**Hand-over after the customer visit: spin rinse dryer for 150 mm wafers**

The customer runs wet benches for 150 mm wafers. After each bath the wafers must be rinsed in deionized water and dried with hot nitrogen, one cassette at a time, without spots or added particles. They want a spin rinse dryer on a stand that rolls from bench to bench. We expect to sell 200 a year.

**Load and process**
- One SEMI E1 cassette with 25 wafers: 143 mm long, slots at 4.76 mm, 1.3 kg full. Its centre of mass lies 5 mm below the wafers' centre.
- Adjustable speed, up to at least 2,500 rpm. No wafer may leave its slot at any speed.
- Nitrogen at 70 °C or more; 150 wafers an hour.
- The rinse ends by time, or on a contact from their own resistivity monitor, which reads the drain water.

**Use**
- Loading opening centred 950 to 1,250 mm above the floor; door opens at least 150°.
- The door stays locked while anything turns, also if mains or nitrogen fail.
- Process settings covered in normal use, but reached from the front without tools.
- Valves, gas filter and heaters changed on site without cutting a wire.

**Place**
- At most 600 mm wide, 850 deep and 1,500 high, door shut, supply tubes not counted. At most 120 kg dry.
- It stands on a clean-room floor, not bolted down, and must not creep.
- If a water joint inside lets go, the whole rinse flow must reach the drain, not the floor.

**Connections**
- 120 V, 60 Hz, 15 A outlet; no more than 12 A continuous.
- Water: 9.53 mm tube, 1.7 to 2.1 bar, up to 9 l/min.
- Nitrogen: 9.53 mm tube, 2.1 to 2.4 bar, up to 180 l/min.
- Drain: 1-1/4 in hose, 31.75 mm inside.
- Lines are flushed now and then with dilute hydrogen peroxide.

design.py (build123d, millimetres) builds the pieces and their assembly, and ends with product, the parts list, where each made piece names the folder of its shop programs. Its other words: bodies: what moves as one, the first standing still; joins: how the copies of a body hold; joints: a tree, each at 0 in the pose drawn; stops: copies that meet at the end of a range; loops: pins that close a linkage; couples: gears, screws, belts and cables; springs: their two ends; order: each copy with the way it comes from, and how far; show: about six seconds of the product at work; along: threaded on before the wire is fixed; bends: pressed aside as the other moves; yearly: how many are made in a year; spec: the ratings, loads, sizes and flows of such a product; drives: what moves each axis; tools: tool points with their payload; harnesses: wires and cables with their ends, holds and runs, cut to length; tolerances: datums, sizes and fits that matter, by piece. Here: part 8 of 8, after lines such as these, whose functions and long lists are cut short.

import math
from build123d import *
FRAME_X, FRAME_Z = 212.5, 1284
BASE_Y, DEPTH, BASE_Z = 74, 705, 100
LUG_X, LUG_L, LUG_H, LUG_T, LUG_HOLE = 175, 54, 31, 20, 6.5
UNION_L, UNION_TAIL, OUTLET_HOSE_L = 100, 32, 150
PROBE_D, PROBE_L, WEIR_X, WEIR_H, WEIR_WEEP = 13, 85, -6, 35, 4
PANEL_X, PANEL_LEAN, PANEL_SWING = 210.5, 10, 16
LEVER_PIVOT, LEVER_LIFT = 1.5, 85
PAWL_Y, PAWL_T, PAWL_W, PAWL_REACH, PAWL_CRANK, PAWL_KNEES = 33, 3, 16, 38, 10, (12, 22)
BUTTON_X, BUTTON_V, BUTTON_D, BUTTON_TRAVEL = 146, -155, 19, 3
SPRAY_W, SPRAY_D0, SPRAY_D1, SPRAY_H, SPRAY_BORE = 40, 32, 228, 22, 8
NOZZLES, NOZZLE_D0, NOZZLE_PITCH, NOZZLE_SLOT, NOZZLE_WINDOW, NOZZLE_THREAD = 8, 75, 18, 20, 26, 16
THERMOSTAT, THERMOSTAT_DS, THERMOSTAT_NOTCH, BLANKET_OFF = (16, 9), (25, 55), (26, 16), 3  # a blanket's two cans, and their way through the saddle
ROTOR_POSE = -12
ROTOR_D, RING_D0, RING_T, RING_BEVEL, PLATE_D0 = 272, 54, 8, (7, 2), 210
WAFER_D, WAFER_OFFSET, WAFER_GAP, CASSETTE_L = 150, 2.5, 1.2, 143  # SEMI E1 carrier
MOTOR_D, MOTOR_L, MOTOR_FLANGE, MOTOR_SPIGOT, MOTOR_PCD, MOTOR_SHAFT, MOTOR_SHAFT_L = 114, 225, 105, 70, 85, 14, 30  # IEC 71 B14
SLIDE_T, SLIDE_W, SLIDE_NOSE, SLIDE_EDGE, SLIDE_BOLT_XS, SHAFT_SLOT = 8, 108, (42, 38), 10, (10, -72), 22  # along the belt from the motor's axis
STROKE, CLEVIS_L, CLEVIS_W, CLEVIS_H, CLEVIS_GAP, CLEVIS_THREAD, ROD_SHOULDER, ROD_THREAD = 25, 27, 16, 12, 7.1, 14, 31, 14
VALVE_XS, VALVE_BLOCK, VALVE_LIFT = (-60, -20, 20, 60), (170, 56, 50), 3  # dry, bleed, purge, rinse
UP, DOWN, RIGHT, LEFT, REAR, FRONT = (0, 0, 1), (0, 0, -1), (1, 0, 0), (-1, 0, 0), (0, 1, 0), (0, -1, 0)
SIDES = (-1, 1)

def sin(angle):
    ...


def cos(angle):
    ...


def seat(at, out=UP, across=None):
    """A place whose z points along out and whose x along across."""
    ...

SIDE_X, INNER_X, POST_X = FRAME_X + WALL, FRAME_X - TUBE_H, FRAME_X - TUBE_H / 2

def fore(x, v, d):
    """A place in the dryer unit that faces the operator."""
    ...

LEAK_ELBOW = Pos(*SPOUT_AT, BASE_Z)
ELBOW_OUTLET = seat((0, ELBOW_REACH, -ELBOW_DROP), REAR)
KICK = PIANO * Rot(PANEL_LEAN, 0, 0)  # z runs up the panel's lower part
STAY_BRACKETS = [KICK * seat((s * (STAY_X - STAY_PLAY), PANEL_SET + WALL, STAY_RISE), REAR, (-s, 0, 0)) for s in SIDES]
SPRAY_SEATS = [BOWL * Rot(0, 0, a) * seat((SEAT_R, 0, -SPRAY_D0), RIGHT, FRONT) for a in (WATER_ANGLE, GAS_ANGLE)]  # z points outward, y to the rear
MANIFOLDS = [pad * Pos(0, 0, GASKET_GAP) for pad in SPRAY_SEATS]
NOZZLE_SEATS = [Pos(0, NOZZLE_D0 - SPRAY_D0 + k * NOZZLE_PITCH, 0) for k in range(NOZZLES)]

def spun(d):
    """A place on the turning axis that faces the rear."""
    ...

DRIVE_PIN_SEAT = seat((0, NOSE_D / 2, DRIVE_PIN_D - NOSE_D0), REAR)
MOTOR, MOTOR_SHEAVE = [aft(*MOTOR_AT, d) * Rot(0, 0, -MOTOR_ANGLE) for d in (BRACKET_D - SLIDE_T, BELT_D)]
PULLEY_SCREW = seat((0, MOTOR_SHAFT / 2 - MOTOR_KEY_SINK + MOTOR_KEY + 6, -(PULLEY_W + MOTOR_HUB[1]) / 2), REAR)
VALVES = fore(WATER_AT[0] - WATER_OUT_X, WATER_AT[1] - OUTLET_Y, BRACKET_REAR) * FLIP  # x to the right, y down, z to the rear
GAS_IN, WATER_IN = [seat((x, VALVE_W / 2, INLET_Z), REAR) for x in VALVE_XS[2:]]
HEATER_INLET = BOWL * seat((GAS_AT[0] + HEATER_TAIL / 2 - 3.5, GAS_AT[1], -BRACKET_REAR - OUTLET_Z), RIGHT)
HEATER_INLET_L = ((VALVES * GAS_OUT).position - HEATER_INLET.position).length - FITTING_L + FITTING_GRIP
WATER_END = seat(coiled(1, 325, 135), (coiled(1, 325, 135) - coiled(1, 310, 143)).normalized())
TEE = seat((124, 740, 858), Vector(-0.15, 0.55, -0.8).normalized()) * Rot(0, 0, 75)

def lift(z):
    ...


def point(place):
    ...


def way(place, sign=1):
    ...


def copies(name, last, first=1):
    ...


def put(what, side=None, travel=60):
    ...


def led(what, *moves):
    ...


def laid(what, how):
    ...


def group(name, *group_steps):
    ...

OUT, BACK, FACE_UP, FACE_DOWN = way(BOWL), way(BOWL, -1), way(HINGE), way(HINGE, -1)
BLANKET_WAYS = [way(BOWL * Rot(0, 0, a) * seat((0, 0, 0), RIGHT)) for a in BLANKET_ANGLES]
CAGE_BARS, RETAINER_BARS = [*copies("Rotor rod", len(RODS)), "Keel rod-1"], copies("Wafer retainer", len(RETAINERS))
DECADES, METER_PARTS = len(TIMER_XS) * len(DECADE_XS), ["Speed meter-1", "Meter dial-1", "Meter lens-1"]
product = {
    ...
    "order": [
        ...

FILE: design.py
        # front panel with the controller
        group(
            "panel",
            put("Front panel-1"), put(copies("Pocket side", 2), REAR), put("Pocket top-1", UP), put("Pocket strap-1", DOWN),
            put(["Piano hinge leaf-1", "Piano hinge base-1"], way(KICK, -1)), put(copies("Piano leaf screw", 6), way(KICK, -1)),
            *[put([f"Latch housing-{k}", f"Latch stem-{k}", f"Latch lever-{k}"], FRONT) for k in (1, 2)],
            put(copies("Latch bracket", 2), REAR), put(copies("Latch screw", 4), REAR),
            put(["Pawl nut-1", "Pawl nut-3"], REAR),
            put(copies("Stay bracket", 2), REAR), put(copies("Stay screw", 4), way(STAY_BRACKETS[0])),
            *[step for k, out, back in ((1, LEFT, RIGHT), (2, RIGHT, LEFT)) for step in (put(f"Stay-{k}", out), put(f"Stay pin-{k}", out), put(f"Stay nut-{k}", back, 15))],
            group(
                "controller",
                put("Controller case-1"), put(copies("Case rail", 4), UP, 230), put(copies("Rail screw", 4), LEFT), put(copies("Rail screw", 8, 5), RIGHT),
                put("Brake resistor-1", UP, 230), put([*copies("Resistor screw", 2), "Umbilical socket-1", "Cord gland-1", "Earth stud-3", "Monitor socket-1"], DOWN), put("Earth stud-1", RIGHT),
                put([*copies("Resistor nut", 2), "Socket nut-1", "Cord gland nut-1", "Earth nut-3", "Monitor nut-1", "Tie mount-12"], UP, 230),
                put(["Earth nut-1", "Tie mount-11"], LEFT), put("Power supply-1", REAR, 80), put(copies("Supply screw", 2), LEFT),
                group("boards", put("Front lid-1"), put(copies("Standoff", 14, 3), FRONT), put(["Speed board-1", "Relay board-1", "Logic board-1"], REAR), put(copies("Board screw", 14, 3), REAR),
                      *[step for k in (1, 2) for step in (group(f"thyristor {k}", put(f"Heat sink-{k}"), put(f"Thyristor-{k}", DOWN), put(f"Sink screw-{k}", DOWN)), put(f"@thyristor {k}", REAR))]),
                put("@boards", FRONT), put(copies("Case screw", 4), FRONT),
                group("timers", put("Timer panel-1"), put(["Time display-1", *copies("Step lamp", 4)], UP),
                      *[put([f"Thumbwheel switch-{k}", *copies("Digit wheel", 3 * k, 3 * k - 2)], UP) for k in (1, 2, 3)]),
                group("speeds", put("Speed panel-1"), put([*METER_PARTS, "Meter pointer-1"], UP), *[put([f"Potentiometer-{k}", f"Potentiometer shaft-{k}"], DOWN) for k in (1, 2, 3)],
                      put(copies("Potentiometer nut", 3), UP), put(copies("Knob", 3), UP)),
                group("power", put("Power panel-1"), *[put([f"Rocker switch-{k}", f"Rocker-{k}"], UP) for k in (1, 2)], put(copies("Fuse holder", 2), UP)),
                put("@timers", UP), put("@speeds", UP), put("@power", UP), put(copies("Case screw", 11, 9), UP),
                put("Eyelet nut-1", LEFT, 15), put("Eyelet nut-3", UP, 15), put("Rear lid-1", REAR), put(copies("Case screw", 8, 5), REAR)),
            put("@controller", UP, 240), put(copies("Ear screw", 4), UP)),
        put("@panel", FRONT, 220), put(copies("Piano base screw", 6), UP, 30),
        *[led(name, (0, reach, 0), (0, 0, PAWL_W), (-s * 60, 0, 0), (0, 100, 0), (0, 0, 500))
          for k, s in enumerate(SIDES, 1) for name, reach in ((f"Pawl-{k}", 11.5), (f"Pawl nut-{2 * k}", 20))],

        # dryer unit
        group(
            "dryer",
            put("Bowl shell-1"), put("Bowl rim-1", OUT), put("Trough-1", FACE_DOWN), put("Trough end-1", FACE_DOWN),
            group("back", put("Bowl back-1"), put(["Seal adapter-1", "Drain stub-1", "Bowl earth stud-1"], BACK)), put("@back", BACK),
            *[put(f"Manifold pad-{k}", way(pad)) for k, pad in enumerate(SPRAY_SEATS, 1)],
            put("Saddle-1", FACE_DOWN, 150), put("Faceplate-1", OUT),
            # the lower blanket passes the saddle clear of the shell; then its liner is pulled off and it is pressed on
            put("Blanket heater-1", BLANKET_WAYS[0]), led("Blanket heater-2", Vector(BLANKET_WAYS[1]) * BLANKET_OFF, Vector(BACK) * 230),
            *[step for k, (pad, nozzle) in enumerate(zip(SPRAY_SEATS, ("Water nozzle", "Gas nozzle")), 1) for step in (
                put(f"Manifold gasket-{k}", way(pad)),
                group(f"manifold {k}", put(f"Spray manifold-{k}"), put(copies(nozzle, NOZZLES), way(pad, -1)), put(f"Fitting washer-{k}", BACK), put(f"Tube fitting-{k}", BACK)),
                put(f"@manifold {k}", way(pad)), *[put(copies(name, 8 * k, 8 * k - 7), way(pad)) for name in ("Manifold washer", "Manifold screw")])],
            put(["Heater lamp-1", "Power lamp-1", "Door lamp-1", "Hold lamp-1", "Bulkhead barb-1", *copies("Bumper", 2)], OUT),
            put(["Button switch-1", "Start button-1"], OUT), put(["Button switch-2", "Stop button-1"], OUT), put(copies("Button nut", 2), BACK),
            put("Door sensor-1", OUT), put(["Sensor nut-1", "Earth nut-6", *copies("Tie mount", 5), *copies("Tie mount", 9, 8)], BACK),
            put(["Lower hinge block-1", "Upper hinge block-1"], OUT), put(copies("Block screw", 2), BACK),
            put("Bowl seal-1", OUT, 280), put("Purge connector-1", FACE_UP),
            group(
                "spindle",
                put("Spindle-1"), put(["Bearing inner ring-1", "Bearing outer ring-1"], BACK, 170), put("Bearing sleeve-1", BACK, 170), put("Bearing housing-1", BACK, 200),
                put("Wave spring-1", BACK, 100), put(["Bearing inner ring-2", "Bearing outer ring-2"], BACK, 100),
                put("Seal spacer-1", OUT), put("Fluid seal-1", OUT), put("Drive pin-1", way(spun(0) * DRIVE_PIN_SEAT), 90), put("Nose ring-1", OUT)),
            put("@spindle", BACK), put(copies("Flange screw", 4), BACK),
            group("drain hose", put("Drain hose-1"), put("Hose clamp-1", OUT)), put("@drain hose", BACK, 200),
            put("Drive bracket-1", BACK, 220), put(copies("Housing screw", 4), BACK), put(["Grommet-1", *copies("Lead grommet", 2), "Umbilical socket-2", "Earth stud-2", "Tie mount-10", "Tie mount-18"], BACK),
            put(["Socket nut-2", "Earth nut-2", *copies("Tie mount", 7, 6), "Tie mount-13", *copies("Tie mount", 17, 16)], OUT, 30),
            group("pan", put("Chassis pan-1"), put("Earth stud-4", DOWN), put("Earth nut-4", UP)), put("@pan", DOWN),
            put(copies("Saddle bolt", 2) + copies("Foot bolt", 3), DOWN), *[led(nut, (0, 0, 12), (0, 200, 0)) for nut in copies("Foot nut", 3)],
            put(copies("Brace", 2), BACK), put(copies("Foot bolt", 7, 4), BACK), put(copies("Foot nut", 7, 4), OUT, 20),
            put(copies("Brace bolt", 2), LEFT), put(copies("Brace nut", 2), RIGHT, 20), put(copies("Brace bolt", 4, 3), RIGHT), put(copies("Brace nut", 4, 3), LEFT, 20),
            group("motor", put(["Motor-1", "Motor shaft-1"]), put("Motor key-1", way(MOTOR * seat((0, 0, 0), REAR))), put("Motor slide-1", BACK), put(copies("Motor screw", 4), BACK)),
            led("@motor", Vector(OUT) * (MOTOR_SHAFT_L - SLIDE_T + 3), (Vector(LEFT) * cos(30) + Vector(FACE_UP) * sin(30)) * 200),
            put(copies("Motor washer", 4), BACK), put(copies("Motor bolt", 4), BACK),
            put("Motor pulley-1", BACK), put("Pulley screw-1", way(MOTOR * PULLEY_SCREW), 20),
            put("Spindle key-1", way(spun(0) * seat((0, 0, 0), REAR)), 20), put("Spindle pulley-1", BACK, 90), laid("Belt-1", "wound"),
            put("Notched disc-1", BACK), put("Cam-1", BACK), put("Spindle washer-1", BACK), put("Spindle nut-1", BACK),
            group("positioner", put(["Cylinder-1", "Cylinder rod-1"]), put("Clevis nut-1", RIGHT), put("Clevis-1", RIGHT), put(["Cam roller-1", "Roller inner ring-1"], RIGHT),
                  put(copies("Roller washer", 2), RIGHT), put("Roller pin-1", BACK), put("Barb-8", FACE_DOWN)),
            put("Cylinder block-1", BACK), put("@positioner", BACK), put([*copies("Cylinder screw", 2), "Tie mount-14"], BACK, 80),
            group("tachometer", put("Sensor bracket-1"), put(copies("Standoff", 2), FACE_UP), put("Tachometer board-1", FACE_DOWN), put(["Light barrier-1", *copies("Board screw", 2)], FACE_DOWN)),
            put("@tachometer", FACE_UP), put(copies("Bracket screw", 2), BACK),
            group(
                "valves",
                put("Valve block-1"),
                group("pistons", put("Pilot block-1"),
                      *[step for k in range(1, 5) for step in (group(f"piston {k}", put(f"Valve piston-{k}"), put(f"Stem ring-{k}", OUT), put(f"Piston ring-{k}", BACK)), put(f"@piston {k}", BACK))],
                      *[step for k in range(1, 5) for step in (
                          group(f"poppet {k}", put(f"Poppet-{k}"), put(f"Poppet tip-{k}", OUT), put(f"Diaphragm-{k}", BACK), put(f"Diaphragm cup-{k}", BACK)), put(f"@poppet {k}", OUT))],
                      put(copies("Poppet washer", 4), BACK), put(copies("Poppet screw", 4), BACK)),
                put("@pistons", BACK), put(copies("Valve spring", 4), BACK), put("Valve cover-1", BACK), put(copies("Tie tab", 2), BACK), put(copies("Valve screw", 8), BACK),
                *[put(pieces, side) for washers, fittings, side in (
                    ("Port washer-3", "Port plug-1", RIGHT), (copies("Port washer", 2), copies("Pressure switch", 2), FACE_UP),
                    ("Fitting washer-3", "Tube fitting-3", OUT), ("Fitting washer-4", "Tube fitting-4", LEFT), ("Fitting washer-5", "Tube fitting-5", FACE_DOWN),
                    ("Fitting washer-7", "Gas filter-1", FACE_DOWN), ("Fitting washer-6", "Tube fitting-6", FACE_DOWN)) for pieces in (washers, fittings)],
                put("Check valve-1", LEFT), put("Feed barb-1", LEFT), put([*copies("Feed barb", 5, 2), "Purge restrictor-1"], FACE_DOWN),
                group("heater", put("Heater body-1"), put("Heater flange-1", BACK, 80), put("Heater inlet-1", RIGHT), put("Cartridge washer-1", BACK), put("Heater cartridge-1", BACK, 170)),
                put("@heater", LEFT, 30)),
            # heater and valves slide as one onto the gas fitting and the straight rinse tube; their screws are tightened last
            put("Rinse tube-1", BACK, 170), put("@valves", BACK, 170), put("Heater cutout-1", LEFT), laid("Heater jacket-1", "wound"),
            put(copies("Heater washer", 2), BACK), put(copies("Heater screw", 2), BACK), put(copies("Valve foot washer", 4), OUT, 30), put(copies("Valve foot screw", 4), OUT, 30),
            group("pilots", put("Solenoid manifold-1"), put("Gallery plug-1", LEFT), put([*copies("Solenoid valve", 5), "Seal valve-1"], BACK),
                  put("Seal regulator-1", FACE_DOWN), put(copies("Barb", 6), FACE_DOWN), put("Barb-7", FACE_UP), put("Seal switch-1", BACK)),
            put("@pilots", BACK, 110), put(copies("Solenoid screw", 2), OUT, 30),
            put(copies("Guard post", 2), BACK), led("Belt guard-1", Vector(BACK) * 45, Vector(REAR) * 120), put(copies("Guard screw", 2), BACK),
            group("junction", put("Junction box-1"), put(copies("Clinch nut", 2), UP, 10), put(copies("Clinch nut", 4, 3), REAR, 10),
                  put(copies("Gland", 3), UP), *[led(nut, (0, 0, -25), (0, -60, 0)) for nut in copies("Gland nut", 3)],
                  put("Terminal strip-1", FRONT), put(copies("Junction screw", 6, 5), REAR)),
            put("@junction", FRONT, 80), put(copies("Junction screw", 2), DOWN), put("Junction cover-1", FRONT, 80), put(copies("Junction screw", 4, 3), FRONT),
            put("Eyelet nut-2", OUT, 15), put("Eyelet nut-6", BACK, 15)),
        put("@dryer", UP, 600), put(copies("Mount nut", 4, 3), UP, 20), put("Eyelet nut-4", UP, 15), put("Eyelet nut-5", FRONT, 15),
        *[led(f"Mount nut-{k}", (0, 0, 24), (s * 60, 0, 0), (0, 40, 0), (s * 100, 0, 0)) for k, s in enumerate(SIDES, 1)],

        # rotor and door
        put("Drive plate-1", OUT, 280), put("Nose screw-1", OUT, 280),
        group(
            "rotor",
            put("Rotor plate-1"), put(CAGE_BARS, OUT),
            *[step for k, bar in enumerate(RETAINER_BARS, 1) for step in (group(f"retainer {k}", put(bar), put(f"Retainer post-{k}", OUT)), put(f"@retainer {k}", OUT))],
            put("Rotor ring-1", OUT), put(copies("Balance screw", 2), OUT, 200)),
        put("@rotor", OUT, 260), put(copies("Rotor bolt", 4), OUT, 260), put("Hub cap-1", OUT, 260),
        group(
            "door",
            put("Door ring-1"),
            group("handle", put("Door handle-1"), put("Magnet post-1", BACK), put(["Magnet-1", *copies("Door bumper", 2)], BACK)), put("@handle", BACK),
            put("Hinge leaf-1", BACK), put(copies("Leaf screw", 7), BACK),
            put("Hinge bar-1", OUT), put(copies("Bar screw", 3), BACK), put("Hinge bush-1", FACE_DOWN), put("Hinge bush-2", FACE_UP),
            group("window", put("Window-1"), put("Door seal-1", BACK), put("Seal elbow-1", OUT)),
            put(copies("Window spacer", 4), BACK), put("@window", BACK), put(copies("Door screw", 4), OUT)),
        put("@door", OUT), put("Upper hinge pin-1", FACE_UP, 30), put("Lower hinge pin-1", FACE_DOWN, 30), put("Jam nut-1", FACE_DOWN, 15),

        # sides
        *[step for k, hand, out, back in ((1, "Left", LEFT, RIGHT), (2, "Right", RIGHT, LEFT)) for step in (
            group(f"side {k}", put(f"{hand} side-1"), put(f"Ledge-{k}", back), put(f"Ledge lip-{k}", back)),
            put(f"Stay bush-{k}", out), put(f"@side {k}", out), put(copies("Side screw", 6 * k, 6 * k - 5), out),
            *[led(f"{name}-{k}", Vector(back) * 40, (0, 0, -30), (0, DEPTH, 0)) for name in ("Bush washer", "Bush screw")])],

        # rear cover and lines; the tubes' nuts are tightened from the right with a short spanner, and tried for leaks, before the shroud goes on
        group(
            "rear cover",
            put("Rear plate-1"), put([*copies("Rear cheek", 2), "Exhaust patch-1", "Rear rib-1", "Drain box floor-1", "Bay side-1"], REAR),
            put(["Probe wall-1", "Weir-1", "Drain box side-1", "Bay floor-1"], REAR, 80), put("Rear cap-1", UP), put(["Drain box wall-1", "Bay back-1"], REAR),
            put(copies("Lug", 2), UP), put("Drain nipple-1", DOWN),
            put("Drain screen-1", UP, 140), put("Probe washer-1", LEFT), put("Resistivity probe-1", LEFT, PROBE_L + 5), put("Union-1", DOWN), put("Outlet hose-1", DOWN), put("Hose clamp-2", DOWN, 160)),
        put("@rear cover", REAR, 100), put(copies("Cover screw", 3), REAR, 90),
        laid("Gas tube-1", "threaded"), laid("Water tube-1", "threaded"), laid([*copies("Tube tie", 3), "Tee tie-1"], "tied"), put("Supply tee-1", way(TEE, -1), 16),
        put("Probe plug-1", REAR), led("Mains plug-1", (0, 0, 30), (0, DEPTH, 0)),

        # shroud
        group("shroud", put("Shroud top-1"), put(copies("Shroud side", 2), DOWN)),
        put("@shroud", UP, 450), put(copies("Shroud screw", 2), LEFT), put(copies("Shroud screw", 4, 3), RIGHT), put(["Cushion-1", "Tie mount-15"], LEFT),
    ],
    "show": [
        {"move": {"door": 150, "left lever": LEVER_LIFT, "right lever": LEVER_LIFT}, "seconds": 0.9},
        {"move": {"left latch": 90, "right latch": 90}, "seconds": 0.3},
        {"move": {"panel": PANEL_SWING, "door": 0}, "seconds": 0.9},
        {"move": {"rinse speed": -100, "first dry speed": 60, "digit 2": 216, "start": BUTTON_TRAVEL}, "seconds": 0.3},
        {"move": {"start": 0, "rinse valve": VALVE_LIFT}, "seconds": 0.2},
        {"move": {"spin": 360, "meter": 5}, "seconds": 1.1, "steady": True},
        {"move": {"spin": 720, "rinse valve": 0, "purge valve": VALVE_LIFT}, "seconds": 0.6, "steady": True},
        {"move": {"spin": 1800 - ROTOR_POSE, "meter": 32, "purge valve": 0, "dry valve": VALVE_LIFT}, "seconds": 1.4, "steady": True},
        {"move": {"positioner": STROKE, "meter": 0, "dry valve": 0, "bleed valve": VALVE_LIFT}, "seconds": 0.3},
        {"move": {"door": 150}, "seconds": 0.8},
    ],
    "spec": {
        "size": [2 * SIDE_X, None, FRAME_Z + LUG_H],
        "grams": 100000,
        "volts": 120, "watts": 1500, "rpm": 2800, "wafer": WAFER_D, "bar": 2.4, "range_c": [18, 80],
        "hot": {"Heater cartridge-1": 200, "Blanket heater-1": 70, "Blanket heater-2": 70, "Heater cutout-1": 80},  # the cartridge's sheath, when 140 l/min leave at 80 C
        "flows": [
            {"of": "water", "bar": 2.1, "in": point(VALVES * WATER_IN * lift(-5)), "out": point(MANIFOLDS[0] * NOZZLE_SEATS[0] * lift(SPRAY_H / 2)),
             "open": {"rinse valve": VALVE_LIFT}, "shut": {"rinse valve": 0}, "bore": 3},
            {"of": "nitrogen", "bar": 2.4, "in": point(VALVES * GAS_IN * lift(-5)), "out": point(MANIFOLDS[1] * NOZZLE_SEATS[0] * lift(SPRAY_H / 2)),
             "open": {"dry valve": VALVE_LIFT}, "shut": {"dry valve": 0}, "bore": 2.5},
        ],
        "meets": ["deionized water", "nitrogen", "dilute H2O2"],
        "wetted": ["Bowl rim-1", "Bowl shell-1", "Bowl back-1", "Trough-1", "Trough end-1", "Drain stub-1", "Seal adapter-1", "Bowl seal-1", "Drive plate-1", "Rotor ring-1", "Rotor plate-1",
                   *CAGE_BARS, *RETAINER_BARS, *copies("Retainer post", 2), "Hub cap-1", "Window-1", "Door seal-1", *copies("Spray manifold", 2),
                   "Valve block-1", *copies("Diaphragm", 4), *copies("Poppet", 4), *copies("Poppet tip", 4)],
        "mates": [
            ["Rotor ring-1", "cassette 150", point(fore(0, 0, RING_D0)), OUT],
            ["Heater inlet-1", "weld end 9.53", point(HEATER_INLET * lift(HEATER_INLET_L)), way(HEATER_INLET)],
            ["Water tube-1", "tube 9.53", point(WATER_END), way(WATER_END)],
            ["Drain nipple-1", "G1"],
            ["Leak elbow-1", "hose tail 32", point(LEAK_ELBOW * ELBOW_OUTLET * lift(UNION_TAIL)), list(REAR)],  # for a 1-1/4 in hose to the room's drain
        ],
    },
}
